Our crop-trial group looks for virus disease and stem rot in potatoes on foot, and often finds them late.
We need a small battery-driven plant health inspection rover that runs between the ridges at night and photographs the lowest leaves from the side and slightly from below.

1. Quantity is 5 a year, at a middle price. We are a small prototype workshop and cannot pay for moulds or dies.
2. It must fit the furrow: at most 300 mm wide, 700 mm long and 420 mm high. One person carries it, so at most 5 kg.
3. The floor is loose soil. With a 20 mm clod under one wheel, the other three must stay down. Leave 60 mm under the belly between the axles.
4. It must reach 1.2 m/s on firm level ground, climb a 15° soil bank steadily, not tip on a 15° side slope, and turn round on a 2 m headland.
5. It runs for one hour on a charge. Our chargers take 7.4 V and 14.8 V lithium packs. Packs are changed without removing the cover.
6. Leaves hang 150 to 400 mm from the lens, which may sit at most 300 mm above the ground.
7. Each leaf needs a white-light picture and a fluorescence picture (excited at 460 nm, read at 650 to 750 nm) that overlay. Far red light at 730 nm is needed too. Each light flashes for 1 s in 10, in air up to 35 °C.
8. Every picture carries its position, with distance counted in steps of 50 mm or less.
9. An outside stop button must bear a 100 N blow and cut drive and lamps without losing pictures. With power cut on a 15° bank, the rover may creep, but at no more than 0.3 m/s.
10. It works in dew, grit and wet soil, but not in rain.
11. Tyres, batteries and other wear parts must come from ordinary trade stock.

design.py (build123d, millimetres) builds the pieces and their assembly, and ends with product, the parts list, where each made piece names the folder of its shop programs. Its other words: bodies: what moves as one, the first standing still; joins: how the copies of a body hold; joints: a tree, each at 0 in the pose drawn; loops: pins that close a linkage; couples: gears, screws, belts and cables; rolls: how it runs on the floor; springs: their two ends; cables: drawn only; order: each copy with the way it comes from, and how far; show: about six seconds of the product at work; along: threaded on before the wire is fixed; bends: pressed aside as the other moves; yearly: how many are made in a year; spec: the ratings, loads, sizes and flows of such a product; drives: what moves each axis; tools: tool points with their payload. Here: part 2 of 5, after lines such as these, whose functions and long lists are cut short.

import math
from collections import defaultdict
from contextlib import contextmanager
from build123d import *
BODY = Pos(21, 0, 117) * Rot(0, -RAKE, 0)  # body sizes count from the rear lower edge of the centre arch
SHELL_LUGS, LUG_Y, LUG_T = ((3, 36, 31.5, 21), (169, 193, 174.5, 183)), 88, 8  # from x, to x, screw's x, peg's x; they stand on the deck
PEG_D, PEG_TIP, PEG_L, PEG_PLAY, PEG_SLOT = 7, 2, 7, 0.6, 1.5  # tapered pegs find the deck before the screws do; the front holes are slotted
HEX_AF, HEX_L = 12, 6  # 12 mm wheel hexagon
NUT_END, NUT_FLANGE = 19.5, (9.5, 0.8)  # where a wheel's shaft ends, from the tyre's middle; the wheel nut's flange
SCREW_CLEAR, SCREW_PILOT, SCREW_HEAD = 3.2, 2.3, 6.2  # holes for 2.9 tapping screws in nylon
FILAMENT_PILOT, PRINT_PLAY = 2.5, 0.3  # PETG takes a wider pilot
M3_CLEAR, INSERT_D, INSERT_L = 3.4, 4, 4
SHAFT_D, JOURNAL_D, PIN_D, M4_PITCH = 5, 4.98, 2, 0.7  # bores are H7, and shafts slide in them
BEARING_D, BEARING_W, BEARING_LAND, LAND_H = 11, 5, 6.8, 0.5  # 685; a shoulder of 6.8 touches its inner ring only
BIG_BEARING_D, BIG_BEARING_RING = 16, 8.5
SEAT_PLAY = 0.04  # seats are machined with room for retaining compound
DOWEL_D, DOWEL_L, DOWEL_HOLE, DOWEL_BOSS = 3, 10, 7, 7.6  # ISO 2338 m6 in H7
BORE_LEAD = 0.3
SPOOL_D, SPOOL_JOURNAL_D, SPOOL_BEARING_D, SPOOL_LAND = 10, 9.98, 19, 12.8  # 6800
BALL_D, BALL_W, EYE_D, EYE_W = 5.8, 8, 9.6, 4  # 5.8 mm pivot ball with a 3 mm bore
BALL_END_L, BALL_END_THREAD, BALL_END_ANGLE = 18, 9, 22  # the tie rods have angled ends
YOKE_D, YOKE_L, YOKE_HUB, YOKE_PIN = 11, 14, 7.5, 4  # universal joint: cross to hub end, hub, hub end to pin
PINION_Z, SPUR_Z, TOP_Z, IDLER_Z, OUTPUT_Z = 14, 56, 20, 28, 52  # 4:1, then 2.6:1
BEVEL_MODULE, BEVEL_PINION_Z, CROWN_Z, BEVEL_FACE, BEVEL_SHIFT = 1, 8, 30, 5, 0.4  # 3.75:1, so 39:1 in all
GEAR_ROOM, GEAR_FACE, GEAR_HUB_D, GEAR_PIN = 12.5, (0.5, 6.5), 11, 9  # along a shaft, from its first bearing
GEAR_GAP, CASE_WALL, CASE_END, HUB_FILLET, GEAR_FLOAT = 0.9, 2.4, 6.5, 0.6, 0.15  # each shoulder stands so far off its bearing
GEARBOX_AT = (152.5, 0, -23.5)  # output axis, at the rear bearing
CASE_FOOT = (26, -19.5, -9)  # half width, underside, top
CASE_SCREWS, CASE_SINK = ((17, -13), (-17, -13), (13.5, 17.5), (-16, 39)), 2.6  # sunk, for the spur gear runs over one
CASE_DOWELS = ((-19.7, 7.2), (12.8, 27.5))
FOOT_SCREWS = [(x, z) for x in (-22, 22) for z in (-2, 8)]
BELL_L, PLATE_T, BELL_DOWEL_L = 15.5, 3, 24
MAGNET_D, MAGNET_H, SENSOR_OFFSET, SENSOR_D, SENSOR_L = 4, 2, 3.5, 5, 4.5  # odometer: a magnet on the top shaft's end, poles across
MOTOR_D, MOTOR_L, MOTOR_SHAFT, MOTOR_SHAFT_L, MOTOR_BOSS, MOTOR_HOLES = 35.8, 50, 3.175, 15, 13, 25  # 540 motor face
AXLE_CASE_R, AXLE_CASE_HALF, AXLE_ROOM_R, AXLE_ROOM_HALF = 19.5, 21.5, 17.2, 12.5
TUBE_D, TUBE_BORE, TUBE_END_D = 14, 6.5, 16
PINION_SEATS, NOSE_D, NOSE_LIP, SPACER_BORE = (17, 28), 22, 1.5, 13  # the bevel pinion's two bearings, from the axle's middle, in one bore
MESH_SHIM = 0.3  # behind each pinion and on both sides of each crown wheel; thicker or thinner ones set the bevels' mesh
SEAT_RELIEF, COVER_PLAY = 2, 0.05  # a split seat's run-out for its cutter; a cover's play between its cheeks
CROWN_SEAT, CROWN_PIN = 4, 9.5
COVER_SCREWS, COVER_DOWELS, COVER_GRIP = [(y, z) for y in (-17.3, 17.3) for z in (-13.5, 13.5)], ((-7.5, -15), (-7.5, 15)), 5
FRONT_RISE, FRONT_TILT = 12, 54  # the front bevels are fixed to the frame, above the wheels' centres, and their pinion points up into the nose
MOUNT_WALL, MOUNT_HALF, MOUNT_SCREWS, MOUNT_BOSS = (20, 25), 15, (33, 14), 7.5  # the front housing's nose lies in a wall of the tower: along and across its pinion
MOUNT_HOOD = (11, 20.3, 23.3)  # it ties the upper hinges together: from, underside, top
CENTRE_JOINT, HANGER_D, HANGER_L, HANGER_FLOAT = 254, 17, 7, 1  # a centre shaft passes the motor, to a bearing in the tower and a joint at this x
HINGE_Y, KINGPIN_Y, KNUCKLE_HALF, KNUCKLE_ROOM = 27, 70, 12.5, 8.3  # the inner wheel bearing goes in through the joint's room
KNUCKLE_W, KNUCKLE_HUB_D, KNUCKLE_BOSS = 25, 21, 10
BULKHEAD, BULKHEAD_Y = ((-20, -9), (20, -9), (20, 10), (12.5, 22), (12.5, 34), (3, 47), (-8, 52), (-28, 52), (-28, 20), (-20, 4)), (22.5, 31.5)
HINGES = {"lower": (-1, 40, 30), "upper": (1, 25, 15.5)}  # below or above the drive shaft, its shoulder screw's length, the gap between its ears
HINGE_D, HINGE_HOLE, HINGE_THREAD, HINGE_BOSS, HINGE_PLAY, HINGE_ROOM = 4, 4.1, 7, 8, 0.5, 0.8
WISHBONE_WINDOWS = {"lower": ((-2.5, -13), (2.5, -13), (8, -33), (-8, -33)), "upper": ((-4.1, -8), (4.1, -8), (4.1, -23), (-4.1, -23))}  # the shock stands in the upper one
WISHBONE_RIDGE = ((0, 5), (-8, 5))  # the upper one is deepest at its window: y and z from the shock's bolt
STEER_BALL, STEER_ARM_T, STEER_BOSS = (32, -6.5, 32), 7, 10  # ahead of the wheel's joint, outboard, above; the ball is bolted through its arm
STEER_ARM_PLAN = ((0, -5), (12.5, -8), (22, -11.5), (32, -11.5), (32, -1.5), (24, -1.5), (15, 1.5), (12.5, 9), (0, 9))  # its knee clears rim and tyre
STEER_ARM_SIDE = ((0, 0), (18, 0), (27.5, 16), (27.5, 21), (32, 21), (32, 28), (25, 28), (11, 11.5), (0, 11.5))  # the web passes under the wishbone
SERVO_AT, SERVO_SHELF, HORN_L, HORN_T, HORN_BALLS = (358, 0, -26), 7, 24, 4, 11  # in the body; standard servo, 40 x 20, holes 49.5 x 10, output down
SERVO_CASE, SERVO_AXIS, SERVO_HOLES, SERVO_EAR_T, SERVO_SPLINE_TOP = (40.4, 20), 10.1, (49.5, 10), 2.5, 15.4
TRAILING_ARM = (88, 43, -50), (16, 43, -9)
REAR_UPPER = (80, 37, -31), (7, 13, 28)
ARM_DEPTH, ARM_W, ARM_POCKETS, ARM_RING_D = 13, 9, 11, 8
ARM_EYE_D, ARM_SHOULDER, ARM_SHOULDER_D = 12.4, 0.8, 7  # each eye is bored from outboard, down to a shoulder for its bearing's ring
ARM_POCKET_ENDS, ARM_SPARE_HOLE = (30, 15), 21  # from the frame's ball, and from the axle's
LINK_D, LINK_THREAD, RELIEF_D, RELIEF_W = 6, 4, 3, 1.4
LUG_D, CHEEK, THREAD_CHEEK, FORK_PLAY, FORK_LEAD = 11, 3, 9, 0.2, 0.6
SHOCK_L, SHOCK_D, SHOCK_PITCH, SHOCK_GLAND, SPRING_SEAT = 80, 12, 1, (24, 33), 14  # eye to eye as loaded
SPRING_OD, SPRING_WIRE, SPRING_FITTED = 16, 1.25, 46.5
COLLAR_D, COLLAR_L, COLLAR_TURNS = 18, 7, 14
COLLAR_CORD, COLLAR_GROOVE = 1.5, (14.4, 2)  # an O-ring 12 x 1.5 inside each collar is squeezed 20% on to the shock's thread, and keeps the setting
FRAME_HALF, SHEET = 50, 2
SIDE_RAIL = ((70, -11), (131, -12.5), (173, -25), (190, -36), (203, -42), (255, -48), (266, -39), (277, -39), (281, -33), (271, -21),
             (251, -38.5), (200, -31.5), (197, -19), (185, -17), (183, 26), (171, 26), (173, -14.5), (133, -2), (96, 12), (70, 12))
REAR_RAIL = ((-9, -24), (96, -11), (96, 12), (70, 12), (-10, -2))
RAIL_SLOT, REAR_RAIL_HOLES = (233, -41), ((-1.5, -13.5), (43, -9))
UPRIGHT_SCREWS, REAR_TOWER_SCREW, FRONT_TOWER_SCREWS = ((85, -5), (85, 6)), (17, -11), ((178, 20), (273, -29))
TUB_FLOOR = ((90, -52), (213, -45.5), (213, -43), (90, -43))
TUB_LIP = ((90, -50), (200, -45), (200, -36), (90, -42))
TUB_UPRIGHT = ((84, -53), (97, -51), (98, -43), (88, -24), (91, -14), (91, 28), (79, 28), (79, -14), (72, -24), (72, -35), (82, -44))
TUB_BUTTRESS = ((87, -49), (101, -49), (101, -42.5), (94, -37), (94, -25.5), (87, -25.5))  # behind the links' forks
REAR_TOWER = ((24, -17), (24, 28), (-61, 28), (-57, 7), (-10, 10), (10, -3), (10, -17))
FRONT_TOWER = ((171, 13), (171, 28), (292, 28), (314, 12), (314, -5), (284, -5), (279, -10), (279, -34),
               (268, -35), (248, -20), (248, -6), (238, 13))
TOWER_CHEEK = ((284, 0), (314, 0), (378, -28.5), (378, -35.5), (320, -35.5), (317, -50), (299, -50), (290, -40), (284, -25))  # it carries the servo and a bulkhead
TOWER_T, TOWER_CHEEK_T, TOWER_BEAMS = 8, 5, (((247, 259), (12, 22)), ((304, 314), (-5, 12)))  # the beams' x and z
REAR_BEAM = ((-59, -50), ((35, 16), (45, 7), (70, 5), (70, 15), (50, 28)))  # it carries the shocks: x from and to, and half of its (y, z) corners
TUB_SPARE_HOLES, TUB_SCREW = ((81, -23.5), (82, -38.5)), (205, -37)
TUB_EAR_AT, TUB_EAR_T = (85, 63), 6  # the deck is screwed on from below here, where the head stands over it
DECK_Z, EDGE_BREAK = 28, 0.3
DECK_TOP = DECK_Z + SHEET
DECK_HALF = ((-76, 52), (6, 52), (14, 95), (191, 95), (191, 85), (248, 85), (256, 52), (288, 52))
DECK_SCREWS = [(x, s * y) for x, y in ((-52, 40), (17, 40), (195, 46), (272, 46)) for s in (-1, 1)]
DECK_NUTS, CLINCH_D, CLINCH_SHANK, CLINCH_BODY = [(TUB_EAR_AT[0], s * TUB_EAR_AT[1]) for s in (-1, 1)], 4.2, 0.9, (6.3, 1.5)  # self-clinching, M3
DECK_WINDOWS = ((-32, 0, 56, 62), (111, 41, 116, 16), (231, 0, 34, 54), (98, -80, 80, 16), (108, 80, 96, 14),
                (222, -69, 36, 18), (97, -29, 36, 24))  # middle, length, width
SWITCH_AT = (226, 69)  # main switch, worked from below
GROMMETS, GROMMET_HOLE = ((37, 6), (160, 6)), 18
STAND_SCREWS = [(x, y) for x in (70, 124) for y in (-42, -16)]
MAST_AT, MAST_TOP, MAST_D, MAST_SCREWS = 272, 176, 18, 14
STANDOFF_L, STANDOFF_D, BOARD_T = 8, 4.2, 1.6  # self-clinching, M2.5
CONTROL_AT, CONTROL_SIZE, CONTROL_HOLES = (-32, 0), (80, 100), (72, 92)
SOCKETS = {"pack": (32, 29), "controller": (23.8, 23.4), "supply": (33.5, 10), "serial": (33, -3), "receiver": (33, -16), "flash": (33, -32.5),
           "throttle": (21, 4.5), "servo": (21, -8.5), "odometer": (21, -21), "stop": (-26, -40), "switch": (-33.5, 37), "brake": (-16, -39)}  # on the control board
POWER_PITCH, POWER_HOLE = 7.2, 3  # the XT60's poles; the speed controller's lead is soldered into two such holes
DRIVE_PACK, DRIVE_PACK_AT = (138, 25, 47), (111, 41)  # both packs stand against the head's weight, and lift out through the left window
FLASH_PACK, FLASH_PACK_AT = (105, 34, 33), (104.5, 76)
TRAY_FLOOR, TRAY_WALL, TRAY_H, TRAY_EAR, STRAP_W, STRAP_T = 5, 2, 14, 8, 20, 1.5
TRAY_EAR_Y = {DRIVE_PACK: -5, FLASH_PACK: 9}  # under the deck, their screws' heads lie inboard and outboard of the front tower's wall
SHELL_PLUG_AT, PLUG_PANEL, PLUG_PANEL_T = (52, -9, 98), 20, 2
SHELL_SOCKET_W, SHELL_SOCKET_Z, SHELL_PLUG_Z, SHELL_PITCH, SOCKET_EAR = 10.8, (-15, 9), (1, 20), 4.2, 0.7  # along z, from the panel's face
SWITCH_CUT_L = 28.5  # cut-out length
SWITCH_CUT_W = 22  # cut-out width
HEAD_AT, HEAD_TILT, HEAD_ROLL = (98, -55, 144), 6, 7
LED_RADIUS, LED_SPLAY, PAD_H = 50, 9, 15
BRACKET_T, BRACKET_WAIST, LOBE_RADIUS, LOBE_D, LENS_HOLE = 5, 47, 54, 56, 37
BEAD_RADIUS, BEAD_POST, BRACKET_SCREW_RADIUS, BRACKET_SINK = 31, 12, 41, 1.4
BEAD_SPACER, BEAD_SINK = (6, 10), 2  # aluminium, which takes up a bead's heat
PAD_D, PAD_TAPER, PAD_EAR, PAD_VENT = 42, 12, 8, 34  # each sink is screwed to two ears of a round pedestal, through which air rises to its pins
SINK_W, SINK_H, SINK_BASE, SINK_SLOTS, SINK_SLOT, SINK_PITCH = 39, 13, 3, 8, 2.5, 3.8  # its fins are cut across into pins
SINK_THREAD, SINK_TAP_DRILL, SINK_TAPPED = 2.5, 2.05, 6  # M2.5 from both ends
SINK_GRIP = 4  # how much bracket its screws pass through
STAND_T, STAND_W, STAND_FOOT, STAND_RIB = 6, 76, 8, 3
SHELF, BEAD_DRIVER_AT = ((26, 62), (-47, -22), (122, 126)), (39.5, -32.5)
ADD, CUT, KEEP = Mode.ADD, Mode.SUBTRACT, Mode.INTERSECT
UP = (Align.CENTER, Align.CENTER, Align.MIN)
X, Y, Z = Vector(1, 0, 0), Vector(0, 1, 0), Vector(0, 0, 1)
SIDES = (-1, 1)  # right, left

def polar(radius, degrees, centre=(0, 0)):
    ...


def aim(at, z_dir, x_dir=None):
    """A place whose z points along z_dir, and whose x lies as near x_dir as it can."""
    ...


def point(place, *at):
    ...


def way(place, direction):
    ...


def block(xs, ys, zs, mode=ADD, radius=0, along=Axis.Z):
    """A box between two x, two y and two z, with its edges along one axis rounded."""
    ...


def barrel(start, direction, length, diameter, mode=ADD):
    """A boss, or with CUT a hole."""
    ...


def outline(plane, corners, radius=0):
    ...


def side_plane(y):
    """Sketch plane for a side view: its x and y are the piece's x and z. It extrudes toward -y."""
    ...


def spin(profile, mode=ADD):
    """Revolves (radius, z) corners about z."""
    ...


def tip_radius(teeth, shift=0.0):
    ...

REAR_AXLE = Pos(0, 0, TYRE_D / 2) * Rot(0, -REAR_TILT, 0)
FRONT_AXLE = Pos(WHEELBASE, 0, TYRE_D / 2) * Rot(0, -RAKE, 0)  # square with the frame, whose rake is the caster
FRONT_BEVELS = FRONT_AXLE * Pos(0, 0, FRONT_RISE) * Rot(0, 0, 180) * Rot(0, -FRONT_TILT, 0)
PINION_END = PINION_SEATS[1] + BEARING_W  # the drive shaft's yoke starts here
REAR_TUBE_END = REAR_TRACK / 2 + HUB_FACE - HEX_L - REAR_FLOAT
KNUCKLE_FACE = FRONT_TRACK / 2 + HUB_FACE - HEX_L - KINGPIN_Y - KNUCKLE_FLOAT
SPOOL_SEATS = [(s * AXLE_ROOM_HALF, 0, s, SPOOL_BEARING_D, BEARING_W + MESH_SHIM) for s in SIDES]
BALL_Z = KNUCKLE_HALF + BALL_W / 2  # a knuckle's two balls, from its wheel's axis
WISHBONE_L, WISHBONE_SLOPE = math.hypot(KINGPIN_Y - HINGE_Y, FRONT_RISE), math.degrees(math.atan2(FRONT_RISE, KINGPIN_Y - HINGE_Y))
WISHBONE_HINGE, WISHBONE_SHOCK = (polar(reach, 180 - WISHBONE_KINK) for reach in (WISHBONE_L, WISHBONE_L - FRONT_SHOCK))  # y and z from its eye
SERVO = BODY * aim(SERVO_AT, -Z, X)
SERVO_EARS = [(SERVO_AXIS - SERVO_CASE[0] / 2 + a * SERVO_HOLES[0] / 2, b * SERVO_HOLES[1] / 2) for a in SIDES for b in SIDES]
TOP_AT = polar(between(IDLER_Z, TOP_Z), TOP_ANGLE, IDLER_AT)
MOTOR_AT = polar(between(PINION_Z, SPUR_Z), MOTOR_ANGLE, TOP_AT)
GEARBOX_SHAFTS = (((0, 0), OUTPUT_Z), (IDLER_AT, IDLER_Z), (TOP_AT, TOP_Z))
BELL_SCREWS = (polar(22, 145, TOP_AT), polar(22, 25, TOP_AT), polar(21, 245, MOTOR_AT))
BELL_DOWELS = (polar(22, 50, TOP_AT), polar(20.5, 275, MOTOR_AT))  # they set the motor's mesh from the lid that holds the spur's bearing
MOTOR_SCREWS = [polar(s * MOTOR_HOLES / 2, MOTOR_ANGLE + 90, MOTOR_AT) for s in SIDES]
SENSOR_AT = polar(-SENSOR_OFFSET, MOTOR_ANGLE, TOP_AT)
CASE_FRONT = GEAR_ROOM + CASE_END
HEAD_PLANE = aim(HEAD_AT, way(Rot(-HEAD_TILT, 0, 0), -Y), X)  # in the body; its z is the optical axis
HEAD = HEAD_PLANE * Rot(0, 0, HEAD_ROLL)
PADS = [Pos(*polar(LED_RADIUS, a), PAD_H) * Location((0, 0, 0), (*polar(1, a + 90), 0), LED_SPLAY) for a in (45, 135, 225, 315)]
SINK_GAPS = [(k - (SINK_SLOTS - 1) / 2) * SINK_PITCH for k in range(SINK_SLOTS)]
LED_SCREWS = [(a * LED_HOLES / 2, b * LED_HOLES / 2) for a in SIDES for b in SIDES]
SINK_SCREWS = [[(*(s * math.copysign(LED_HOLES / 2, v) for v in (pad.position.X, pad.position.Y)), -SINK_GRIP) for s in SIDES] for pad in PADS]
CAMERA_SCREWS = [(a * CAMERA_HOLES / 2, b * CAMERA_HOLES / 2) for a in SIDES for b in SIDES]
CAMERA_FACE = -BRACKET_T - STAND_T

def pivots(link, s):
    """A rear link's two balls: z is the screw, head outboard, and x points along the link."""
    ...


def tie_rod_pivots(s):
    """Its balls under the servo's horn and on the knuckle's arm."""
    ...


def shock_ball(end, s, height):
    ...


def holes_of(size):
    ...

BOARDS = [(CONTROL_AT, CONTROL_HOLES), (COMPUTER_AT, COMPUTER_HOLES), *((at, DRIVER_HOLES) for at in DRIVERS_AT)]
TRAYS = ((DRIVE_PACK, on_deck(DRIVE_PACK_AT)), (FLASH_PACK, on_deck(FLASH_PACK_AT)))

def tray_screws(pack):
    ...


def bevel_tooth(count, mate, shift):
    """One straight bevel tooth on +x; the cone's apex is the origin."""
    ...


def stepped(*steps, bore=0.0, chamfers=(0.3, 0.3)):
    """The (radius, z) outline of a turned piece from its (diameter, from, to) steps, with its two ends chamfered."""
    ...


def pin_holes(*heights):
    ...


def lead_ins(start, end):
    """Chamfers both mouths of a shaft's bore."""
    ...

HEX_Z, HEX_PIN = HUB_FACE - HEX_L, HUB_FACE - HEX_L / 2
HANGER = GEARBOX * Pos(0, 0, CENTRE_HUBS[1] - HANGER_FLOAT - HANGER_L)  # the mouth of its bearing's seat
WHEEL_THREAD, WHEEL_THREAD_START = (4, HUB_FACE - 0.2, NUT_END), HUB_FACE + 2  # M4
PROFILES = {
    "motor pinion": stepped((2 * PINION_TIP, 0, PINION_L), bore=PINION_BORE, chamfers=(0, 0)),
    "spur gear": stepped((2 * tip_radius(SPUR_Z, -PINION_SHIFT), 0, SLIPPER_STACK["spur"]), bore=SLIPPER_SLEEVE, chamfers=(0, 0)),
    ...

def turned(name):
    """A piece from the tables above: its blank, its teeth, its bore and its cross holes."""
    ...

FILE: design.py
def make_top_shaft():
    return turned("top shaft")


def make_idler():
    return turned("idler")


def make_output_gear():
    return turned("output gear")


def make_output_shaft():
    return turned("output shaft")


def make_spool():
    return turned("spool")


def make_half_shaft():
    return turned("half shaft")


def make_stub_axle():
    return turned("stub axle")


def make_centre_shaft():
    return turned("centre shaft")


def make_spring_collar():
    with BuildPart() as collar:
        add(turned("spring collar"))
        barrel((0, 0, (COLLAR_L - COLLAR_GROOVE[1]) / 2), Z, COLLAR_GROOVE[1], COLLAR_GROOVE[0], CUT)
    return collar.part


def make_bearing_spacer():
    return turned("bearing spacer")


def make_wheel_hex():
    with BuildPart() as hub:
        with BuildSketch(Plane.XY.offset(HEX_Z + LAND_H)):
            RegularPolygon(HEX_AF / 2, 6, major_radius=False)
        extrude(amount=HEX_L - LAND_H)
        barrel((0, 0, HEX_Z), Z, LAND_H, BEARING_LAND)
        barrel((0, 0, HEX_Z), Z, HEX_L, SHAFT_D, CUT)
        lead_ins(HEX_Z, HEX_Z + HEX_L)
        barrel((0, -HEX_AF, HEX_PIN), Y, 2 * HEX_AF, PIN_D, CUT)
    return hub.part


def make_bevel_pinion():
    end, shoulder = PINION_END + YOKE_HUB, PINION_SEATS[0] - MESH_SHIM
    with BuildPart() as pinion:
        spin([(0, 10.4), (2.15, 10.4), (3.15, 15.2), (3.15, 15.8), (BEARING_LAND / 2, 15.8), (BEARING_LAND / 2, shoulder),
              (JOURNAL_D / 2, shoulder), (JOURNAL_D / 2, end - 0.3), (JOURNAL_D / 2 - 0.3, end), (0, end)])
        with PolarLocations(0, BEVEL_PINION_Z):
            add(bevel_tooth(BEVEL_PINION_Z, CROWN_Z, BEVEL_SHIFT))
        pin_holes(PINION_END + YOKE_PIN)
    return pinion.part


def make_crown_wheel():
    bore, land = SPOOL_D / 2, SPOOL_LAND / 2
    with BuildPart() as crown:
        spin([(bore, CROWN_SEAT), (10.4, CROWN_SEAT), (14.7, 5.65), (14.3, 7.5), (8, 7.5), (8, AXLE_ROOM_HALF - LAND_H),
              (land, AXLE_ROOM_HALF - LAND_H), (land, AXLE_ROOM_HALF), (bore, AXLE_ROOM_HALF)])
        with PolarLocations(0, CROWN_Z, 180 / CROWN_Z):
            add(bevel_tooth(CROWN_Z, BEVEL_PINION_Z, -BEVEL_SHIFT))
        pin_holes(CROWN_PIN)
    return crown.part


# ================================================================ gearbox: z is the output shaft, y is up
def discs(circles, z, blend=0.0):
    """The union of (centre, radius) circles at height z, with its waists rounded."""
    with BuildSketch(Plane.XY.offset(z)) as sketch:
        for centre, radius in circles:
            with Locations(centre):
                Circle(radius)
        if blend:
            fillet([v for v in sketch.vertices() if sum(abs(math.dist((v.X, v.Y), c) - r) < 1e-4 for c, r in circles) > 1], blend)
    return sketch.sketch


def gear_circles(grow):
    return [(at, tip_radius(count) + GEAR_GAP + grow) for at, count in GEARBOX_SHAFTS]


def bell_circles(grow):
    return [(TOP_AT, tip_radius(SPUR_Z) + 0.6 + grow), (MOTOR_AT, 16.2 + grow)]


def bell_outline(z):
    return discs(bell_circles(2.2) + [(at, 4.2) for at in BELL_SCREWS], z, 3.5) + discs([(at, DOWEL_BOSS / 2) for at in BELL_DOWELS], z)


def case_body(z, length):
    half, bottom, top = CASE_FOOT
    extrude(discs(gear_circles(CASE_WALL) + [(at, 4.5) for at in CASE_SCREWS] + [(at, DOWEL_BOSS / 2) for at in CASE_DOWELS], z), length)
    block((-half, half), (bottom, top), (z, z + length), radius=2)
    block((-half, half), (bottom - 1, bottom), (z, z + length), CUT)


def bearing_seat(start, direction, diameter=BEARING_D):
    """A blind seat with a lead-in, and a relief for the inner ring under it."""
    r = (diameter + SEAT_PLAY) / 2
    seat = [(0, 0), (r + 0.3, 0), (r, 0.3), (r, BEARING_W), (r - 1.2, BEARING_W), (r - 1.2, BEARING_W + 0.5), (0, BEARING_W + 0.5)]
    with Locations(aim(start, direction)):
        add(Solid.revolve(outline(Plane.XZ, seat).face(), 360, Axis.Z), mode=CUT)


def dowel_hole(start, direction, depth=DOWEL_HOLE):
    barrel(start, direction, depth, DOWEL_D, CUT)
    with Locations(aim(start, direction)):
        Cone(DOWEL_D / 2 + BORE_LEAD, DOWEL_D / 2, BORE_LEAD, align=UP, mode=CUT)


def make_gear_case():
    with BuildPart() as case:
        case_body(-CASE_END, CASE_END + GEAR_ROOM)
        extrude(discs(gear_circles(0), 0), GEAR_ROOM, mode=CUT)
        for at, _ in GEARBOX_SHAFTS:
            bearing_seat((*at, 0), -Z)
        barrel((0, 0, 0), -Z, CASE_END, TUBE_BORE, CUT)
        for at in CASE_SCREWS:
            barrel((*at, GEAR_ROOM), -Z, 11, SCREW_PILOT, CUT)
        for at in CASE_DOWELS:
            dowel_hole((*at, GEAR_ROOM), -Z)
        for x, z in FOOT_SCREWS:
            barrel((x, CASE_FOOT[1], z), Y, 9, SCREW_PILOT, CUT)
    return case.part


def make_gear_case_lid():
    with BuildPart() as lid:
        case_body(GEAR_ROOM, CASE_END)
        extrude(bell_outline(GEAR_ROOM), CASE_END)
        extrude(discs(gear_circles(-PRINT_PLAY), GEAR_ROOM), -1.5)  # spigot
        extrude(discs(gear_circles(-1.4), GEAR_ROOM), -1.5, mode=CUT)
        for at, _ in GEARBOX_SHAFTS:
            bearing_seat((*at, GEAR_ROOM), Z)
        for at in ((0, 0), TOP_AT):
            barrel((*at, GEAR_ROOM), Z, CASE_END, TUBE_BORE, CUT)
        for at in CASE_SCREWS:
            barrel((*at, GEAR_ROOM), Z, CASE_END, SCREW_CLEAR, CUT)
            barrel((*at, CASE_FRONT), -Z, CASE_SINK, SCREW_HEAD, CUT)
        for at in BELL_SCREWS:
            barrel((*at, GEAR_ROOM), Z, CASE_END, SCREW_PILOT, CUT)
        for at in (*CASE_DOWELS, *BELL_DOWELS):
            dowel_hole((*at, GEAR_ROOM), Z, CASE_END)
    return lid.part


def make_spur_housing():
    with BuildPart() as bell:
        extrude(bell_outline(0), BELL_L)
        extrude(discs(bell_circles(0), 0), BELL_L, mode=CUT)
        for at in BELL_SCREWS:
            barrel((*at, 0), Z, BELL_L, SCREW_CLEAR, CUT)
        for at in BELL_DOWELS:
            barrel((*at, 0), Z, BELL_L, DOWEL_D + PRINT_PLAY, CUT)
    return bell.part


def make_motor_plate():
    with BuildPart() as plate:
        extrude(bell_outline(0), PLATE_T)
        barrel((*MOTOR_AT, 0), Z, PLATE_T, MOTOR_BOSS, CUT)
        for at in (*MOTOR_SCREWS, *BELL_SCREWS):
            barrel((*at, 0), Z, PLATE_T, M3_CLEAR, CUT)
        for at in BELL_DOWELS:
            barrel((*at, 0), Z, PLATE_T, DOWEL_D, CUT)
        barrel((*SENSOR_AT, 0), Z, PLATE_T, SENSOR_D, CUT)  # M5
    return plate.part


# ================================================================ ball mounts: a pivot's z is its screw, and its x runs along the link
def lug(pivot, root, reach):
    """The two cheeks of a clevis, still in one block that reaches toward root; their free edges lead the ball in."""
    gap, r, span = (BALL_W + FORK_PLAY) / 2, LUG_D / 2, (-BALL_W / 2 - THREAD_CHEEK, BALL_W / 2 + CHEEK)
    with BuildPart() as cheeks:
        barrel((0, 0, span[0]), Z, span[1] - span[0], LUG_D)
        block((0, reach), (-r, r), span)
        lead = [(r - 2 * FORK_LEAD, gap), (r, gap + FORK_LEAD), (r + 1, gap + FORK_LEAD)]
        revolve(outline(Plane.YZ, lead + [(a, -z) for a, z in lead[::-1]]), Axis.Z, 180, mode=CUT)
    add(aim(pivot.position, way(pivot, Z), root) * cheeks.part)


def fork(pivot, below, above):
    """The gap between the cheeks, and the screw's holes."""
    up = math.copysign(1, way(pivot, Y).Z)
    with Locations(pivot):
        block((-6.8, 24), (-up * below, up * above), (-(BALL_W + FORK_PLAY) / 2, (BALL_W + FORK_PLAY) / 2), CUT)
        barrel((0, 0, 0), Z, BALL_W / 2 + CHEEK, SCREW_CLEAR, CUT)
        barrel((0, 0, BALL_W / 2 + CHEEK), Z, 12, SCREW_HEAD + 0.6, CUT)
        barrel((0, 0, 0), -Z, BALL_W / 2 + THREAD_CHEEK, SCREW_PILOT, CUT)


def stud(pivot, length):
    """A coned boss against which one screw clamps a ball."""
    with Locations(pivot * Pos(0, 0, -BALL_W / 2) * Rot(180, 0, 0)):
        Cone(2.7, 4.5, 3, align=UP)
        barrel((0, 0, 3), Z, length - 3, 9)


def stud_hole(pivot):
    barrel(point(pivot, 0, 0, -BALL_W / 2), way(pivot, -Z), 9, SCREW_PILOT, CUT)


# ================================================================ axles: y is the axle
def bevel_case():
    """The drum round a crown wheel; the pinion points along +x."""
    with BuildPart() as case:
        barrel((0, -AXLE_CASE_HALF, 0), Y, 2 * AXLE_CASE_HALF, 2 * AXLE_CASE_R)
        fillet(case.edges().filter_by(GeomType.CIRCLE), 1.5)
        barrel((0, 0, 0), X, PINION_END + NOSE_LIP, NOSE_D)
    return case.part


def bevel_room():
    """What is hollow in a housing and its cover. Both pinion bearings go in from inside, up to a lip that closes round the drive shaft's hub."""
    r = (BIG_BEARING_D + SEAT_PLAY) / 2
    barrel((0, -AXLE_ROOM_HALF, 0), Y, 2 * AXLE_ROOM_HALF, 2 * AXLE_ROOM_R, CUT)
    barrel((0, -AXLE_CASE_HALF, 0), Y, 2 * AXLE_CASE_HALF, YOKE_D + 1, CUT)
    bore = [(0, 0), (r + 0.3, 0), (r + 0.3, PINION_SEATS[0]), (r, PINION_SEATS[0] + 0.3), (r, PINION_END), (0, PINION_END)]
    add(Rot(0, 90, 0) * Solid.revolve(outline(Plane.XZ, bore).face(), 360, Axis.Z), mode=CUT)
    barrel((0, 0, 0), X, PINION_END + NOSE_LIP, YOKE_D + 1, CUT)
    for seat in SPOOL_SEATS:
        split_seat(*seat)


def split_seat(y, z, s, diameter, depth):
    """Half of it lies in the housing and half in the cover."""
    r, land = (diameter + SEAT_PLAY) / 2, depth - SEAT_RELIEF
    seat = [(0, 0), (r, 0), (r, land), (r + 0.3, land), (r + 0.3, depth), (r - 1.2, depth), (r - 1.2, depth + 0.5), (0, depth + 0.5)]
    add(aim((0, y, z), s * Y) * Solid.revolve(outline(Plane.XZ, seat).face(), 360, Axis.Z), mode=CUT)


def axle_tube(s, start, end):
    barrel((0, s * start, 0), s * Y, end - start, TUBE_D)
    with Locations(aim((0, s * start, 0), s * Y)):
        Cone(TUBE_D / 2 + 3, TUBE_D / 2, 10, align=UP)
    barrel((0, s * end, 0), -s * Y, 9, TUBE_END_D)


def cover_holes():
    """Dowels across the joint, and screws that come from the cover's side."""
    for y, z in COVER_DOWELS:
        barrel((-DOWEL_HOLE - 1.2, y, z), X, 2 * DOWEL_HOLE + 2.4, DOWEL_BOSS - 1)
        for s in SIDES:
            dowel_hole((0, y, z), s * X)
    for y, z in COVER_SCREWS:
        barrel((0, y, z), -X, COVER_GRIP, SCREW_CLEAR, CUT)
        barrel((-COVER_GRIP, y, z), -X, AXLE_CASE_R, SCREW_HEAD, CUT)
        barrel((0, y, z), X, 9, SCREW_PILOT, CUT)


def cover_zone(play, mode):
    block((-2 * AXLE_CASE_R, 0), (play - AXLE_CASE_HALF, AXLE_CASE_HALF - play), (-AXLE_CASE_R - 0.5, AXLE_CASE_R + 0.5), mode)


def make_axle_cover():
    with BuildPart() as cover:
        add(bevel_case())
        bevel_room()
        cover_holes()
        cover_zone(COVER_PLAY, KEEP)
    return cover.part


def make_rear_housing():
    inside, end = REAR_AXLE.inverse(), REAR_TUBE_END
    with BuildPart() as housing:
        add(bevel_case())
        for s in SIDES:
            axle_tube(s, AXLE_CASE_HALF, end)
            lug(inside * pivots(TRAILING_ARM, s)[1], -Vector(TRAILING_ARM[1][0], 0, TRAILING_ARM[1][2]), 17)
            lug(inside * pivots(REAR_UPPER, s)[1], -Z, 14)
            stud(inside * shock_ball("rear", s, 0), 12)
        x, _, z = REAR_UPPER[1]
        block((x - 2, x + 8), (-3, 3), (NOSE_D / 2 - 2, z + 4.5), radius=4.5, along=Axis.Y)  # a web joins the two slanting forks
        for s in SIDES:
            fork(inside * pivots(TRAILING_ARM, s)[1], 12, 12)
            fork(inside * pivots(REAR_UPPER, s)[1], 6.5, 12)
            stud_hole(inside * shock_ball("rear", s, 0))
            bearing_seat((0, s * end, 0), -s * Y)
        barrel((x + 2, -2, z - 0.8), Y, 4, SCREW_CLEAR, CUT)  # their pilots meet, and the powder runs out
        bevel_room()
        barrel((0, -end, 0), Y, 2 * end, TUBE_BORE, CUT)
        cover_holes()
        cover_zone(0, CUT)
    return housing.part


def make_front_housing():
    with BuildPart() as housing:
        add(bevel_case())
        for y, z in holes_of(MOUNT_SCREWS):
            barrel((MOUNT_WALL[0], y, z), -X, 6, MOUNT_BOSS)
            barrel((MOUNT_WALL[0], y, z), -X, 9, SCREW_PILOT, CUT)
        bevel_room()
        cover_holes()
        cover_zone(0, CUT)
    return housing.part


def make_left_knuckle():
    """z runs through its two balls, and y points outboard."""
    face, half, (reach, out, height) = KNUCKLE_FACE, KNUCKLE_W / 2, STEER_BALL
    with BuildPart() as knuckle:
        extrude(outline(Plane.XY, STEER_ARM_PLAN), height)
        extrude(outline(side_plane(0), STEER_ARM_SIDE), half, both=True, mode=KEEP)
        barrel((reach, out, height - BALL_W / 2), -Z, STEER_ARM_T, STEER_BOSS)
        barrel((reach, out, height - BALL_W / 2), -Z, STEER_ARM_T, SCREW_CLEAR, CUT)
        with BuildSketch(Plane.XY.offset(-KNUCKLE_HALF)):
            Circle(KNUCKLE_BOSS / 2)
            side = [(half, 0), (half, 9), (KNUCKLE_HUB_D / 2 + 0.5, YOKE_L)]
            Polygon(*side, *((-x, y) for x, y in side[::-1]), align=None)
        extrude(amount=2 * KNUCKLE_HALF)
        barrel((0, YOKE_L, 0), Y, face - YOKE_L, KNUCKLE_HUB_D)
        barrel((0, 0, -KNUCKLE_HALF), Z, 2 * KNUCKLE_HALF, INSERT_D, CUT)
        block((-KNUCKLE_ROOM, KNUCKLE_ROOM), (-8, 2.5), (-KNUCKLE_ROOM, KNUCKLE_ROOM), CUT, 4, Axis.Y)  # room for the wheel's joint
        barrel((0, 0, 0), Y, YOKE_L, 2 * KNUCKLE_ROOM, CUT)
        barrel((0, 0, 0), Y, face, BIG_BEARING_D - 2.4, CUT)
        bearing_seat((0, YOKE_L, 0), Y, BIG_BEARING_D)
        bearing_seat((0, face, 0), -Y, BIG_BEARING_D)
    return knuckle.part


def make_right_knuckle():
    with BuildPart() as knuckle:
        add(make_left_knuckle())
        mirror(about=Plane.YZ, mode=Mode.REPLACE)
    return knuckle.part


# ================================================================ links
def span(ends):
    return (ends[1].position - ends[0].position).length


ARM_L, ARM_FACE = span(pivots(TRAILING_ARM, 1)), EYE_W / 2 + BORE_LEAD
RODS = {name: math.floor(10 * (span(ends) - 2 * BALL_END_L)) / 10  # shoulder to shoulder; the nylon ball ends lock on their threads
        for name, ends in (("rear upper link", pivots(REAR_UPPER, 1)), ("tie rod", tie_rod_pivots(1)))}


def rod_outline(length):
    stud_steps = [(RELIEF_D, length / 2, length / 2 + RELIEF_W), (LINK_THREAD, length / 2 + RELIEF_W, length / 2 + BALL_END_THREAD)]
    return stepped(*((d, -b, -a) for d, a, b in stud_steps[::-1]), (LINK_D, -length / 2, length / 2), *stud_steps, chamfers=(0.5, 0.5))


PROFILES |= {name: rod_outline(length) for name, length in RODS.items()}


def make_rear_upper_link():
    return turned("rear upper link")


def make_tie_rod():
    return turned("tie rod")


def ring_seat(x, out):
    """The seat of a spherical bearing, which opens along out."""
    seat, centre = (ARM_RING_D + SEAT_PLAY) / 2, Vector(x, 0, 0)
    barrel(centre - out * ARM_W, out, 2 * ARM_W, ARM_SHOULDER_D, CUT)
    barrel(centre - out * EYE_W / 2, out, ARM_W, 2 * seat, CUT)
    with Locations(aim(centre + out * ARM_FACE, -out)):
        Cone(seat + BORE_LEAD, seat, BORE_LEAD, align=UP, mode=CUT)


def wishbone(level):
    """From its eye along -y to its hinge; the eye's seat opens toward the knuckle."""
    (up, _, gap), (y, z), r = HINGES[level], WISHBONE_HINGE, ARM_EYE_D / 2
    half, (low, high) = (gap - HINGE_PLAY) / 2, sorted((-up * ARM_FACE, up * (EYE_W / 2 + ARM_SHOULDER)))
    edge = [(r, 0), (half, WISHBONE_SHOCK[0] + HINGE_BOSS / 2 if up > 0 else y + HINGE_BOSS / 2), (half, y)]
    with BuildPart() as arm:
        with BuildSketch():
            add(outline(Plane.XY, edge + [(-a, b) for a, b in edge[::-1]]))
            Circle(r)
        extrude(amount=WISHBONE_L, both=True)
        ridge = [(WISHBONE_SHOCK[0] + a, WISHBONE_SHOCK[1] + b) for a, b in WISHBONE_RIDGE] * (up > 0)
        side = [(r + 1, low), (r + 1, high), (-r, high), *ridge, (y, z + HINGE_BOSS / 2 - 0.5), (y, z - HINGE_BOSS / 2 + 0.5), (-r - 1, low)]
        extrude(outline(Plane.YZ, side), gap, both=True, mode=KEEP)
        for at, hole in [(WISHBONE_HINGE, HINGE_HOLE)] + [(WISHBONE_SHOCK, SCREW_CLEAR)] * (up > 0):
            barrel((-half, *at), X, 2 * half, hole + HINGE_BOSS - HINGE_HOLE)
            barrel((-half, *at), X, 2 * half, hole, CUT)
        extrude(outline(Plane.XY, WISHBONE_WINDOWS[level], 1.5), WISHBONE_L, both=True, mode=CUT)
        ring_seat(0, -up * Z)
    return arm.part


def make_upper_wishbone():
    return wishbone("upper")


def make_lower_wishbone():
    return wishbone("lower")


def make_trailing_arm():
    """From the frame's ball along x; z is the screws."""
    length, half = ARM_L, ARM_DEPTH / 2
    with BuildPart() as arm:
        with BuildSketch(Plane.XY.offset(ARM_FACE)):
            SlotCenterPoint((length / 2, 0), (0, 0), ARM_EYE_D)
        extrude(amount=-ARM_FACE - EYE_W / 2 - ARM_SHOULDER)
        chamfer(arm.faces().sort_by(Axis.Z)[0].edges(), ARM_SHOULDER)  # room to tilt in the fork
        beam = [(12, half - 1.7), (0.6 * length, half), (length - 12, half - 1.1)]
        extrude(outline(Plane.XY, beam + [(x, -y) for x, y in beam[::-1]]), ARM_W / 2, both=True)
        for k in range(ARM_POCKETS):
            x = ARM_POCKET_ENDS[0] + (length - sum(ARM_POCKET_ENDS)) * k / (ARM_POCKETS - 1)
            for s in SIDES:
                block((x - 1.9, x + 1.9), (-2, 2), (s * 1.2, s * ARM_W), CUT, 0.8)
        barrel((ARM_SPARE_HOLE, 0, -ARM_W), Z, 2 * ARM_W, SCREW_CLEAR, CUT)
        for x in (0, length):
            ring_seat(x, Z)
    return arm.part


def make_shock_spring():
    with BuildPart() as spring:
        spin(stepped((SPRING_OD, 0, SPRING_FITTED), bore=SPRING_OD - 2 * SPRING_WIRE, chamfers=(0, 0)))
    return spring.part


# ================================================================ frame, in the body
def rail(corners, screws):
    """A flat side plate: its x and y are the body's x and z."""
    with BuildPart() as plate:
        extrude(outline(Plane.XY, corners, 1.5), SHEET)
        for at in screws:
            barrel((*at, 0), Z, SHEET, SCREW_CLEAR, CUT)
    return plate.part


def make_side_rail():
    with BuildPart() as plate:
        add(rail(SIDE_RAIL, (*UPRIGHT_SCREWS, *FRONT_TOWER_SCREWS, TUB_SCREW)))
        with BuildSketch():
            with Locations(RAIL_SLOT):
                SlotOverall(6, 2.2, rotation=-7)
        extrude(amount=SHEET, mode=CUT)
    return plate.part


def make_rear_rail():
    return rail(REAR_RAIL, (*UPRIGHT_SCREWS, REAR_TOWER_SCREW, *REAR_RAIL_HOLES))


def side_piece(corners, s, inner, outer, radius=1.5):
    extrude(outline(side_plane(s * inner), corners, radius), outer - inner, dir=s * Y)


def side_pilots(screws):
    for x, z in screws:
        for s in SIDES:
            barrel((x, s * FRAME_HALF, z), -s * Y, 10, SCREW_PILOT, CUT)


def deck_pilots(start, end):
    for x, y in DECK_SCREWS:
        if start < x < end:
            barrel((x, y, DECK_Z), -Z, 9, SCREW_PILOT, CUT)

def make_tub():
    inside, floor = BODY.inverse(), TUB_FLOOR[-1][1]
    with BuildPart() as tub:
        extrude(outline(side_plane(0), TUB_FLOOR), FRAME_HALF, both=True)
        chamfer([e for e in tub.edges() if abs(abs(e.center().Y) - FRAME_HALF) < 0.01 and e.length > 100 and e.center().Z < floor - 1], 2)
        for s in SIDES:
            side_piece(TUB_LIP, s, FRAME_HALF - CHEEK, FRAME_HALF, 0)
            side_piece(TUB_UPRIGHT, s, FRAME_HALF - 7, FRAME_HALF)
            block((80.5, 89.5), (s * (FRAME_HALF - 11.5), s * (FRAME_HALF - 1)), (-10, 11), radius=3, along=Axis.Y)  # takes the rail screws' points
            x, y = TUB_EAR_AT
            block((x - 6, x + 6), (s * (FRAME_HALF - 7), s * (y + 5)), (DECK_Z - TUB_EAR_T, DECK_Z), radius=2)
            barrel((x, s * y, DECK_Z), -Z, TUB_EAR_T, M3_CLEAR, CUT)
            side_piece(TUB_BUTTRESS, s, 24, FRAME_HALF - 1, 0)
            lug(inside * pivots(TRAILING_ARM, s)[0], Vector(6, 0, 1), 12)
            lug(upper := inside * pivots(REAR_UPPER, s)[0], X, 10)
            barrel(point(upper, 0, 0, BALL_W / 2 + CHEEK), way(upper, Z), CHEEK, LUG_D)  # its slanting cheek runs on into the upright
            x, z = TUB_SCREW
            block((x - 5, x + 5), (s * (FRAME_HALF - 11.5), s * FRAME_HALF), (floor - 2, z + 5), radius=2, along=Axis.Y)
            block((104, 143), (s * 12, s * 43), (floor - 10, floor - 2.5), CUT, 4)  # pockets under the floor
        for s in SIDES:
            fork(inside * pivots(TRAILING_ARM, s)[0], 12, 9)
            fork(inside * pivots(REAR_UPPER, s)[0], 7, 12)
        block((80, 118), (-9, 9), (floor - 12, floor + 1), CUT, 6)  # the rear drive shaft swings through here
        for x, z in TUB_SPARE_HOLES:
            for s in SIDES:
                barrel((x, s * FRAME_HALF, z), -s * Y, CHEEK, SCREW_PILOT, CUT)
        for x, z in FOOT_SCREWS:
            barrel((GEARBOX_AT[0] + z, x, floor), -Z, 10, SCREW_CLEAR, CUT)
            barrel((GEARBOX_AT[0] + z, x, floor - 3), -Z, 10, SCREW_HEAD, CUT)
        side_pilots([*UPRIGHT_SCREWS, TUB_SCREW])
    return tub.part


def make_rear_tower():
    inside, half, ((back, front), beam) = BODY.inverse(), FRAME_HALF + SHEET, REAR_BEAM
    with BuildPart() as tower:
        extrude(outline(Plane.YZ.offset(back), [*beam, *((-y, z) for y, z in beam[::-1])]), front - back, dir=X)
        for s in SIDES:
            side_piece(REAR_TOWER, s, 35, 45)
            stud(inside * shock_ball("rear", s, SHOCK_L), 10)
        block((10, 24), (-half, half), (-17, DECK_Z), radius=3, along=Axis.Y)
        block((9, 25), (-30, 30), (-9, DECK_Z - 8), CUT, 6, Axis.X)
        for s in SIDES:
            stud_hole(inside * shock_ball("rear", s, SHOCK_L))
            barrel((REAR_TOWER_SCREW[0], s * half, REAR_TOWER_SCREW[1]), -s * Y, 9, SCREW_PILOT, CUT)
        deck_pilots(-60, 24)
    return tower.part


def bulkheads():
    """The foot of the front tower: two bulkheads with the wishbones' ears, and between them the wall for the bevels' housing."""
    (inner, outer), (start, under, top), room = BULKHEAD_Y, MOUNT_HOOD, HINGE_BOSS / 2 + HINGE_ROOM
    with BuildPart() as foot:
        for s in SIDES:
            extrude(FRONT_AXLE * outline(side_plane(s * inner), BULKHEAD, 1), outer - inner, dir=s * Y)
        with Locations(FRONT_BEVELS):
            block(MOUNT_WALL, (-inner, inner), (-MOUNT_HALF, top))
            block((start, MOUNT_WALL[0]), (-inner, inner), (under, top))
            barrel((MOUNT_WALL[0], 0, 0), X, 10, NOSE_D + 2 * PRINT_PLAY, CUT)
            for y, z in holes_of(MOUNT_SCREWS):
                barrel((MOUNT_WALL[0], y, z), X, 10, M3_CLEAR, CUT)
        with Locations(FRONT_AXLE * Pos(0, 0, FRONT_RISE)):
            for s in SIDES:
                across, (_, length, gap) = (s * inner, s * outer), HINGES["upper"]
                block((-gap / 2, gap / 2), across, (0, BALL_Z), CUT)  # the drive cup turns in here
                barrel((0, s * inner, 0), s * Y, outer - inner, gap, CUT)
                block((-length / 2 - HINGE_THREAD - 1, -length / 2), across, (BALL_Z - 2.9, BALL_Z + 2.9), CUT)  # it traps an M3 nut
                for up, length, gap in HINGES.values():
                    block((-gap / 2, gap / 2), across, (up * BALL_Z - room, up * BALL_Z + room), CUT)
                    barrel((-length / 2, s * HINGE_Y, up * BALL_Z), X, length, HINGE_HOLE, CUT)
    return foot.part


def make_front_tower():
    inside, inner, hanger = BODY.inverse(), BULKHEAD_Y[0], (BODY.inverse() * HANGER).position
    (back, front), (low, high) = TOWER_BEAMS[0]
    with BuildPart() as tower:
        for xs, zs in TOWER_BEAMS:
            block(xs, (1 - FRAME_HALF, FRAME_HALF - 1), zs, radius=2, along=Axis.Y)
        for s in SIDES:
            side_piece(FRONT_TOWER, s, FRAME_HALF - TOWER_T, FRAME_HALF)
            block((TOWER_CHEEK[0][0], TOWER_CHEEK[1][0]), (s * inner, s * (FRAME_HALF - 1)), (-TOWER_CHEEK_T, 0))
            side_piece(TOWER_CHEEK, s, inner, inner + TOWER_CHEEK_T, 0)
            stud(inside * shock_ball("front", s, SHOCK_L), 12)
        add(inside * bulkheads())
        with Locations(inside * SERVO):
            middle, shelf = SERVO_AXIS - SERVO_CASE[0] / 2, (SERVO_EAR_T, SERVO_EAR_T + SERVO_SHELF)
            block((middle - 30, middle + 30), (-inner, inner), shelf)
            block((SERVO_AXIS - SERVO_CASE[0] - 0.4, SERVO_AXIS + 0.4), (-SERVO_CASE[1] / 2 - 0.4, SERVO_CASE[1] / 2 + 0.4), shelf, CUT)
            for at in SERVO_EARS:
                barrel((*at, SERVO_EAR_T), Z, SERVO_SHELF, SCREW_PILOT, CUT)
        web = [(hanger.X, hanger.Z), (hanger.X + HANGER_L, hanger.Z), (hanger.X + HANGER_L, hanger.Z + HANGER_D / 2), (front - 2, low + 1), (back, high - 2),
               (hanger.X, hanger.Z + HANGER_D)]
        extrude(outline(side_plane(0), web), TOWER_T / 2, both=True)
        barrel(hanger, X, HANGER_L, HANGER_D)
        bearing_seat(hanger, X)
        barrel(hanger, X, HANGER_L, TUBE_BORE, CUT)
        block((250, 256), (6, 24), (-2, 14), radius=3, along=Axis.X)  # an eye holds the servo's lead off the drive shaft
        block((249, 257), (9, 21), (1, 9), CUT, 2.5, Axis.X)
        for s in SIDES:
            stud_hole(inside * shock_ball("front", s, SHOCK_L))
        side_pilots(FRONT_TOWER_SCREWS)
        deck_pilots(171, 314)
    return tower.part


UNDER_DECK_SCREWS = [*STAND_SCREWS, *((MAST_AT, s * MAST_SCREWS) for s in SIDES), *(tuple(point(place, *at))[:2] for pack, place in TRAYS for at in tray_screws(pack))]
SHELL_SCREWS, SHELL_PEGS = ([(lug_[k], s * LUG_Y) for lug_ in SHELL_LUGS for s in SIDES] for k in (2, 3))
DECK_CLEARANCE = [*DECK_SCREWS, *UNDER_DECK_SCREWS, *SHELL_SCREWS]
DECK_STANDOFFS = [(x + a, y + b) for (x, y), size in BOARDS for a, b in holes_of(size)]


def deck_blank():
    with BuildPart() as deck:
        with BuildSketch():
            add(outline(Plane.XY, [*DECK_HALF, *((x, -y) for x, y in DECK_HALF[::-1])], 4))
            for x, y, length, width in DECK_WINDOWS:
                with Locations((x, y)):
                    RectangleRounded(length, width, 4, mode=CUT)
            for diameter, places in ((GROMMET_HOLE, GROMMETS), (M3_CLEAR, DECK_CLEARANCE), (STANDOFF_D, DECK_STANDOFFS), (CLINCH_D, DECK_NUTS),
                                     (PEG_D + PEG_PLAY, SHELL_PEGS[:2])):
                with Locations(*places):
                    Circle(diameter / 2, mode=CUT)
            with Locations(*SHELL_PEGS[2:]):
                SlotOverall(PEG_D + PEG_PLAY + PEG_SLOT, PEG_D + PEG_PLAY, mode=CUT)
            with Locations(SWITCH_AT):
                RectangleRounded(SWITCH_CUT_L + 0.2, SWITCH_CUT_W, 0.3, mode=CUT)
        extrude(amount=SHEET)
    return deck.part


def make_deck():
    with BuildPart() as deck:
        add(deck_blank())
        chamfer([edge for face in deck.faces().filter_by(Axis.Z) for edge in face.outer_wire().edges()], EDGE_BREAK)
    return deck.part


def tray(pack, reliefs=()):
    """Holds a battery; its strap passes under the floor. Reliefs clear nuts on the deck."""
    length, width = pack[0] / 2 + 0.5, pack[1] / 2 + 0.3
    with BuildPart() as box:
        block((-length - TRAY_WALL, length + TRAY_WALL), (-width - TRAY_WALL, width + TRAY_WALL), (0, TRAY_H), radius=3)
        block((-length - TRAY_WALL - TRAY_EAR, length + TRAY_WALL + TRAY_EAR), (TRAY_EAR_Y[pack] - 5, TRAY_EAR_Y[pack] + 5), (0, TRAY_EAR), radius=3)
        block((-length, length), (-width, width), (TRAY_FLOOR, TRAY_H), CUT)
        block((-STRAP_W / 2 - 0.5, STRAP_W / 2 + 0.5), (-width - 3, width + 3), (0, STRAP_T + 0.3), CUT)
        for s in SIDES:
            block((-STRAP_W / 2 - 0.5, STRAP_W / 2 + 0.5), (s * pack[1] / 2, s * (width + 3)), (0, TRAY_H), CUT)
            block((s * 20, s * (length - 8)), (6 - width, width - 6), (0, TRAY_FLOOR), CUT, 4)
        for at in tray_screws(pack):
            barrel((*at, 0), Z, TRAY_EAR, FILAMENT_PILOT, CUT)
        for at in reliefs:
            barrel((*at, 0), Z, TRAY_FLOOR, 8, CUT)
    return box.part


def make_drive_tray():
    return tray(DRIVE_PACK)


def make_flash_tray():
    return tray(FLASH_PACK, [(TUB_EAR_AT[0] - FLASH_PACK_AT[0], TUB_EAR_AT[1] - FLASH_PACK_AT[1])])


def make_antenna_mast():
    height, r = MAST_TOP - DECK_TOP, MAST_D / 2
    with BuildPart() as mast:
        block((-r - 2, r + 2), (-MAST_SCREWS - 5, MAST_SCREWS + 5), (0, 9), radius=3)
        spin([(0, 0), (r, 0), (r, height - 13), (19, height - 3), (19, height), (0, height)])
        barrel((0, 0, 0), Z, height, MAST_D - 5, CUT)
        block((-r - 1, 0), (-4.5, 4.5), (14, 34), CUT, 3, Axis.X)  # the lead's plug passes here
        for s in SIDES:
            barrel((0, s * MAST_SCREWS, 0), Z, 9, SCREW_PILOT, CUT)
    return mast.part


def make_control_board():
    with BuildPart() as board:
        with BuildSketch():
            Rectangle(*CONTROL_SIZE)
            with Locations(*holes_of(CONTROL_HOLES)):
                Circle(1.35, mode=CUT)
            with Locations(SOCKETS["controller"]), GridLocations(0, POWER_PITCH, 1, 2):
                Circle(POWER_HOLE / 2, mode=CUT)
        extrude(amount=BOARD_T)
    return board.part


# ================================================================ imaging head: z is the optical axis
def make_head_bracket():
    with BuildPart() as bracket:
        extrude(discs([((0, 0), BRACKET_WAIST), *((polar(LOBE_RADIUS, 45 + 90 * k), LOBE_D / 2) for k in range(4))], 0, 12), -BRACKET_T)
        with BuildPart() as pads:
            for pad, screws in zip(PADS, SINK_SCREWS):
                with Locations(pad * Rot(180, 0, 0)):
                    Cone(PAD_D / 2, PAD_D / 2 + 2 * PAD_H * math.tan(math.radians(PAD_TAPER)), 2 * PAD_H, align=UP)
                with BuildSketch(Plane(pad)):
                    SlotCenterPoint((0, 0), screws[0][:2], PAD_EAR)
                extrude(amount=-2 * PAD_H)
            split(bisect_by=Plane.XY.offset(-1))
        for pad, screws in zip(PADS, SINK_SCREWS):
            barrel(pad.position, way(pad, -Z), 2 * PAD_H, PAD_VENT, CUT)
            for at in screws:
                barrel(point(pad, *at), way(pad, Z), SINK_GRIP, SINK_THREAD + 0.4, CUT)
                barrel(point(pad, *at), way(pad, -Z), 2 * PAD_H, 5.4, CUT)
        for k in range(4):
            barrel((*polar(BEAD_RADIUS, 90 * k), 0), Z, BEAD_POST - BEAD_SPACER[1], 8)
            barrel((*polar(BEAD_RADIUS, 90 * k), -BRACKET_T), Z, BEAD_POST, M3_CLEAR, CUT)
            barrel((*polar(BEAD_RADIUS, 90 * k), -BRACKET_T), Z, BEAD_SINK, SCREW_HEAD, CUT)
            barrel((*polar(BRACKET_SCREW_RADIUS, 90 * k), 0), -Z, BRACKET_T, SCREW_CLEAR, CUT)
            barrel((*polar(BRACKET_SCREW_RADIUS, 90 * k), 0), -Z, BRACKET_SINK, SCREW_HEAD, CUT)
        barrel((0, 0, -BRACKET_T), Z, 20, LENS_HOLE, CUT)
    return bracket.part


def plug_panel(rib_x):
    """It stands out from the stand's rear rib, which rises to carry it; its underside slopes for the printer."""
    (x, y, z), half, hole = SHELL_PLUG_AT, PLUG_PANEL / 2, (SHELL_SOCKET_W + PRINT_PLAY) / 2
    block((rib_x, rib_x + STAND_RIB), (HEAD_AT[1] + 12, y), (DECK_TOP + STAND_FOOT, z + half))
    panel = [(rib_x, z + half), (x - half, z + half), (x - half, z - half), (rib_x, z - 2 * half + x - rib_x)]
    extrude(outline(side_plane(y), panel), PLUG_PANEL_T, dir=-Y)
    block((x - hole, x + hole), (y - PLUG_PANEL_T, y), (z - hole, z + hole), CUT)


def make_head_stand():
    """In the body."""
    x, y, z = HEAD_AT
    with BuildPart() as stand:
        with Locations(HEAD_PLANE):
            barrel((0, 0, CAMERA_FACE), Z, STAND_T, 2 * BRACKET_WAIST - 1)
            block((-STAND_W / 2, STAND_W / 2), (DECK_TOP - z + 2, 0), (CAMERA_FACE, -BRACKET_T))
        block((x - STAND_W / 2, x + STAND_W / 2), (y - 8, -8), (DECK_TOP, DECK_TOP + STAND_FOOT), radius=2)
        block((x - 18, x + 18), (y + 4, -14), (DECK_TOP, DECK_TOP + STAND_FOOT), CUT, 4)
        for s in SIDES:
            rib = [(y - 3, DECK_TOP + 1), (-9, DECK_TOP + 1), (-9, DECK_TOP + STAND_FOOT + 4), (y + 16, z), (y + 9, z)]
            extrude(outline(Plane.YZ.offset(x + s * (STAND_W / 2 - 1)), rib), STAND_RIB, dir=-s * X)
        block(*SHELF)
        plug_panel(x - STAND_W / 2 + 1)
        with Locations(HEAD):
            barrel((0, 0, CAMERA_FACE), Z, STAND_T, LENS_HOLE, CUT)
            for k in range(4):
                barrel((*polar(BRACKET_SCREW_RADIUS, 90 * k), -BRACKET_T), -Z, 9, FILAMENT_PILOT, CUT)
            for at in CAMERA_SCREWS:
                barrel((*at, CAMERA_FACE), Z, STAND_T, M3_CLEAR, CUT)
                barrel((*at, -BRACKET_T), -Z, 2, SCREW_HEAD, CUT)
        for at in STAND_SCREWS:
            barrel((*at, DECK_TOP), Z, STAND_FOOT, FILAMENT_PILOT, CUT)
        barrel((*DECK_NUTS[0], DECK_TOP), Z, 3, 8, CUT)
    return stand.part


def sink_section():
    """(y, z) corners of the finned extrusion: the LED lies on top, and the fins stand on the bracket."""
    half, root = SINK_SLOT / 2, SINK_H - SINK_BASE
    comb = [corner for y in SINK_GAPS for corner in ((y - half, 0), (y - half, root), (y + half, root), (y + half, 0))]
    return [(-SINK_W / 2, 0), *comb, (SINK_W / 2, 0), (SINK_W / 2, SINK_H), (-SINK_W / 2, SINK_H)]


def make_heat_sink():
    with BuildPart() as sink:
        extrude(outline(Plane.YZ, sink_section()), SINK_W / 2, both=True)
        with GridLocations(SINK_PITCH, 0, SINK_SLOTS, 1):
            Box(SINK_SLOT, SINK_W, SINK_H - SINK_BASE, align=UP, mode=CUT)
        for at in LED_SCREWS:
            barrel((*at, 0), Z, SINK_H, SINK_TAP_DRILL, CUT)
            for z in (0, SINK_H - SINK_TAPPED):
                barrel((*at, z), Z, SINK_TAPPED, SINK_THREAD, CUT)
    return sink.part


# ================================================================ bought parts: their outsides
def hexagon(across_flats, start, length, mode=ADD):
    with BuildSketch(Plane.XY.offset(start)) as sketch:
        RegularPolygon(across_flats / 2, 6, major_radius=False)
    extrude(sketch.sketch, length, mode=mode)


def make_ring(outside, bore, start, end, edge=0.15):
    with BuildPart() as ring:
        spin(stepped((outside, start, end), bore=bore, chamfers=(edge, edge)))
    return ring.part


def make_tapping_screw(d, length):
    r, head, high = d / 2, 0.95 * d, 0.83 * d
    with BuildPart() as screw:
        spin([(0, -length), (0.2 * r, -length), (r, 0.8 * d - length), (r, 0), (head, 0), (head, 0.55 * high), (0.65 * head, high), (0, high)])
        with Locations((0, 0, high)):
            for turn in (0, 90):
                Box(d, 0.22 * d, high, rotation=(0, 0, turn), mode=CUT)
    return screw.part


def make_button_screw(d, length):
    r, head, high = d / 2, 0.95 * d, 0.55 * d
    with BuildPart() as screw:
        spin([(0, -length), (r - 0.35, -length), (r, 0.35 - length), (r, 0), (head, 0), (head, 0.25), (0.85 * head, 0.55 * high), (0.45 * head, high), (0, high)])
        hexagon(0.65 * d, high, -0.65 * high, CUT)
    return screw.part


def make_lock_nut(d, across_flats):
    with BuildPart() as nut:
        hexagon(across_flats, 0, 0.8 * d)
        spin([(0, 0.8 * d), (0.47 * across_flats, 0.8 * d), (0.4 * across_flats, d + 1), (0, d + 1)])
        barrel((0, 0, 0), Z, d + 1, d, CUT)
    return nut.part


def make_wheel_nut():
    with BuildPart() as nut:
        add(make_lock_nut(WHEEL_THREAD[0], 7))
        spin(stepped((NUT_FLANGE[0], 0, NUT_FLANGE[1]), bore=WHEEL_THREAD[0], chamfers=(0, 0.4)))
    return nut.part


def make_spring_pin(length):
    with BuildPart() as tube:
        spin(stepped((PIN_D, 0, length), bore=PIN_D - 0.8, chamfers=(0.2, 0.2)))
        block((-0.12, 0.12), (-PIN_D, 0), (0, length), CUT)
    return tube.part


def make_o_ring(bore, cord):
    with BuildPart() as ring:
        Torus((bore + cord) / 2, cord / 2)
    return ring.part


def make_hinge_screw(length):
    with BuildPart() as screw:
        spin(stepped((3, -length - HINGE_THREAD, -length), (HINGE_D, -length, 0), (7, 0, 3)))
        hexagon(2, 3, -2, CUT)
    return screw.part


def make_set_screw():
    with BuildPart() as screw:
        spin(stepped((3, -4, 0), chamfers=(0.35, 0)))
        hexagon(1.5, 0, -1.2, CUT)
    return screw.part


def make_pivot_ball():
    with BuildPart() as ball:
        Sphere(BALL_D / 2)
        flare = [(1.9, 2.2), (2.5, BALL_W / 2 - 0.3), (2.5, BALL_W / 2), (0, BALL_W / 2)]
        spin(flare + [(r, -z) for r, z in flare[::-1]])
        Cylinder(1.5, BALL_W, mode=CUT)
    return ball.part


def socket(place):
    """The hollow of an eye round a pivot ball, flared so that the ball can tilt."""
    with BuildPart() as hollow:
        Sphere(BALL_D / 2 + 0.03)
        for s in SIDES:
            spin([(0, s * 1.2), (2.3, s * 1.2), (3.6, s * (EYE_W / 2 + 0.01)), (3.6, s * 4), (0, s * 4)])
    add(place * hollow.part, mode=CUT)


def make_ball_end(angle=0):
    with BuildPart() as end:
        Cylinder(EYE_D / 2, EYE_W, rotation=(0, angle, 0))
        with Locations(aim((3.8, 0, 0), X)):
            Cone(EYE_W / 2 - 0.1, 3.5, 5.2, align=UP)
            barrel((0, 0, 5.2), Z, BALL_END_L - 9, 7)
        barrel((BALL_END_L, 0, 0), -X, BALL_END_THREAD + 0.8, LINK_THREAD, CUT)
        socket(Rot(0, angle, 0))
    return end.part


def make_arm_ring():
    with BuildPart() as ring:
        Cylinder(ARM_RING_D / 2, EYE_W)
        socket(Location())
    return ring.part


def shock_eye(z, toward):
    barrel((-EYE_W / 2, 0, z), X, EYE_W, EYE_D)
    with Locations(aim((0, 0, z + toward * 3.8), toward * Z)):
        Cone(EYE_W / 2 - 0.1, 3.5, 4.2, align=UP)
    socket(aim((0, 0, z), X))
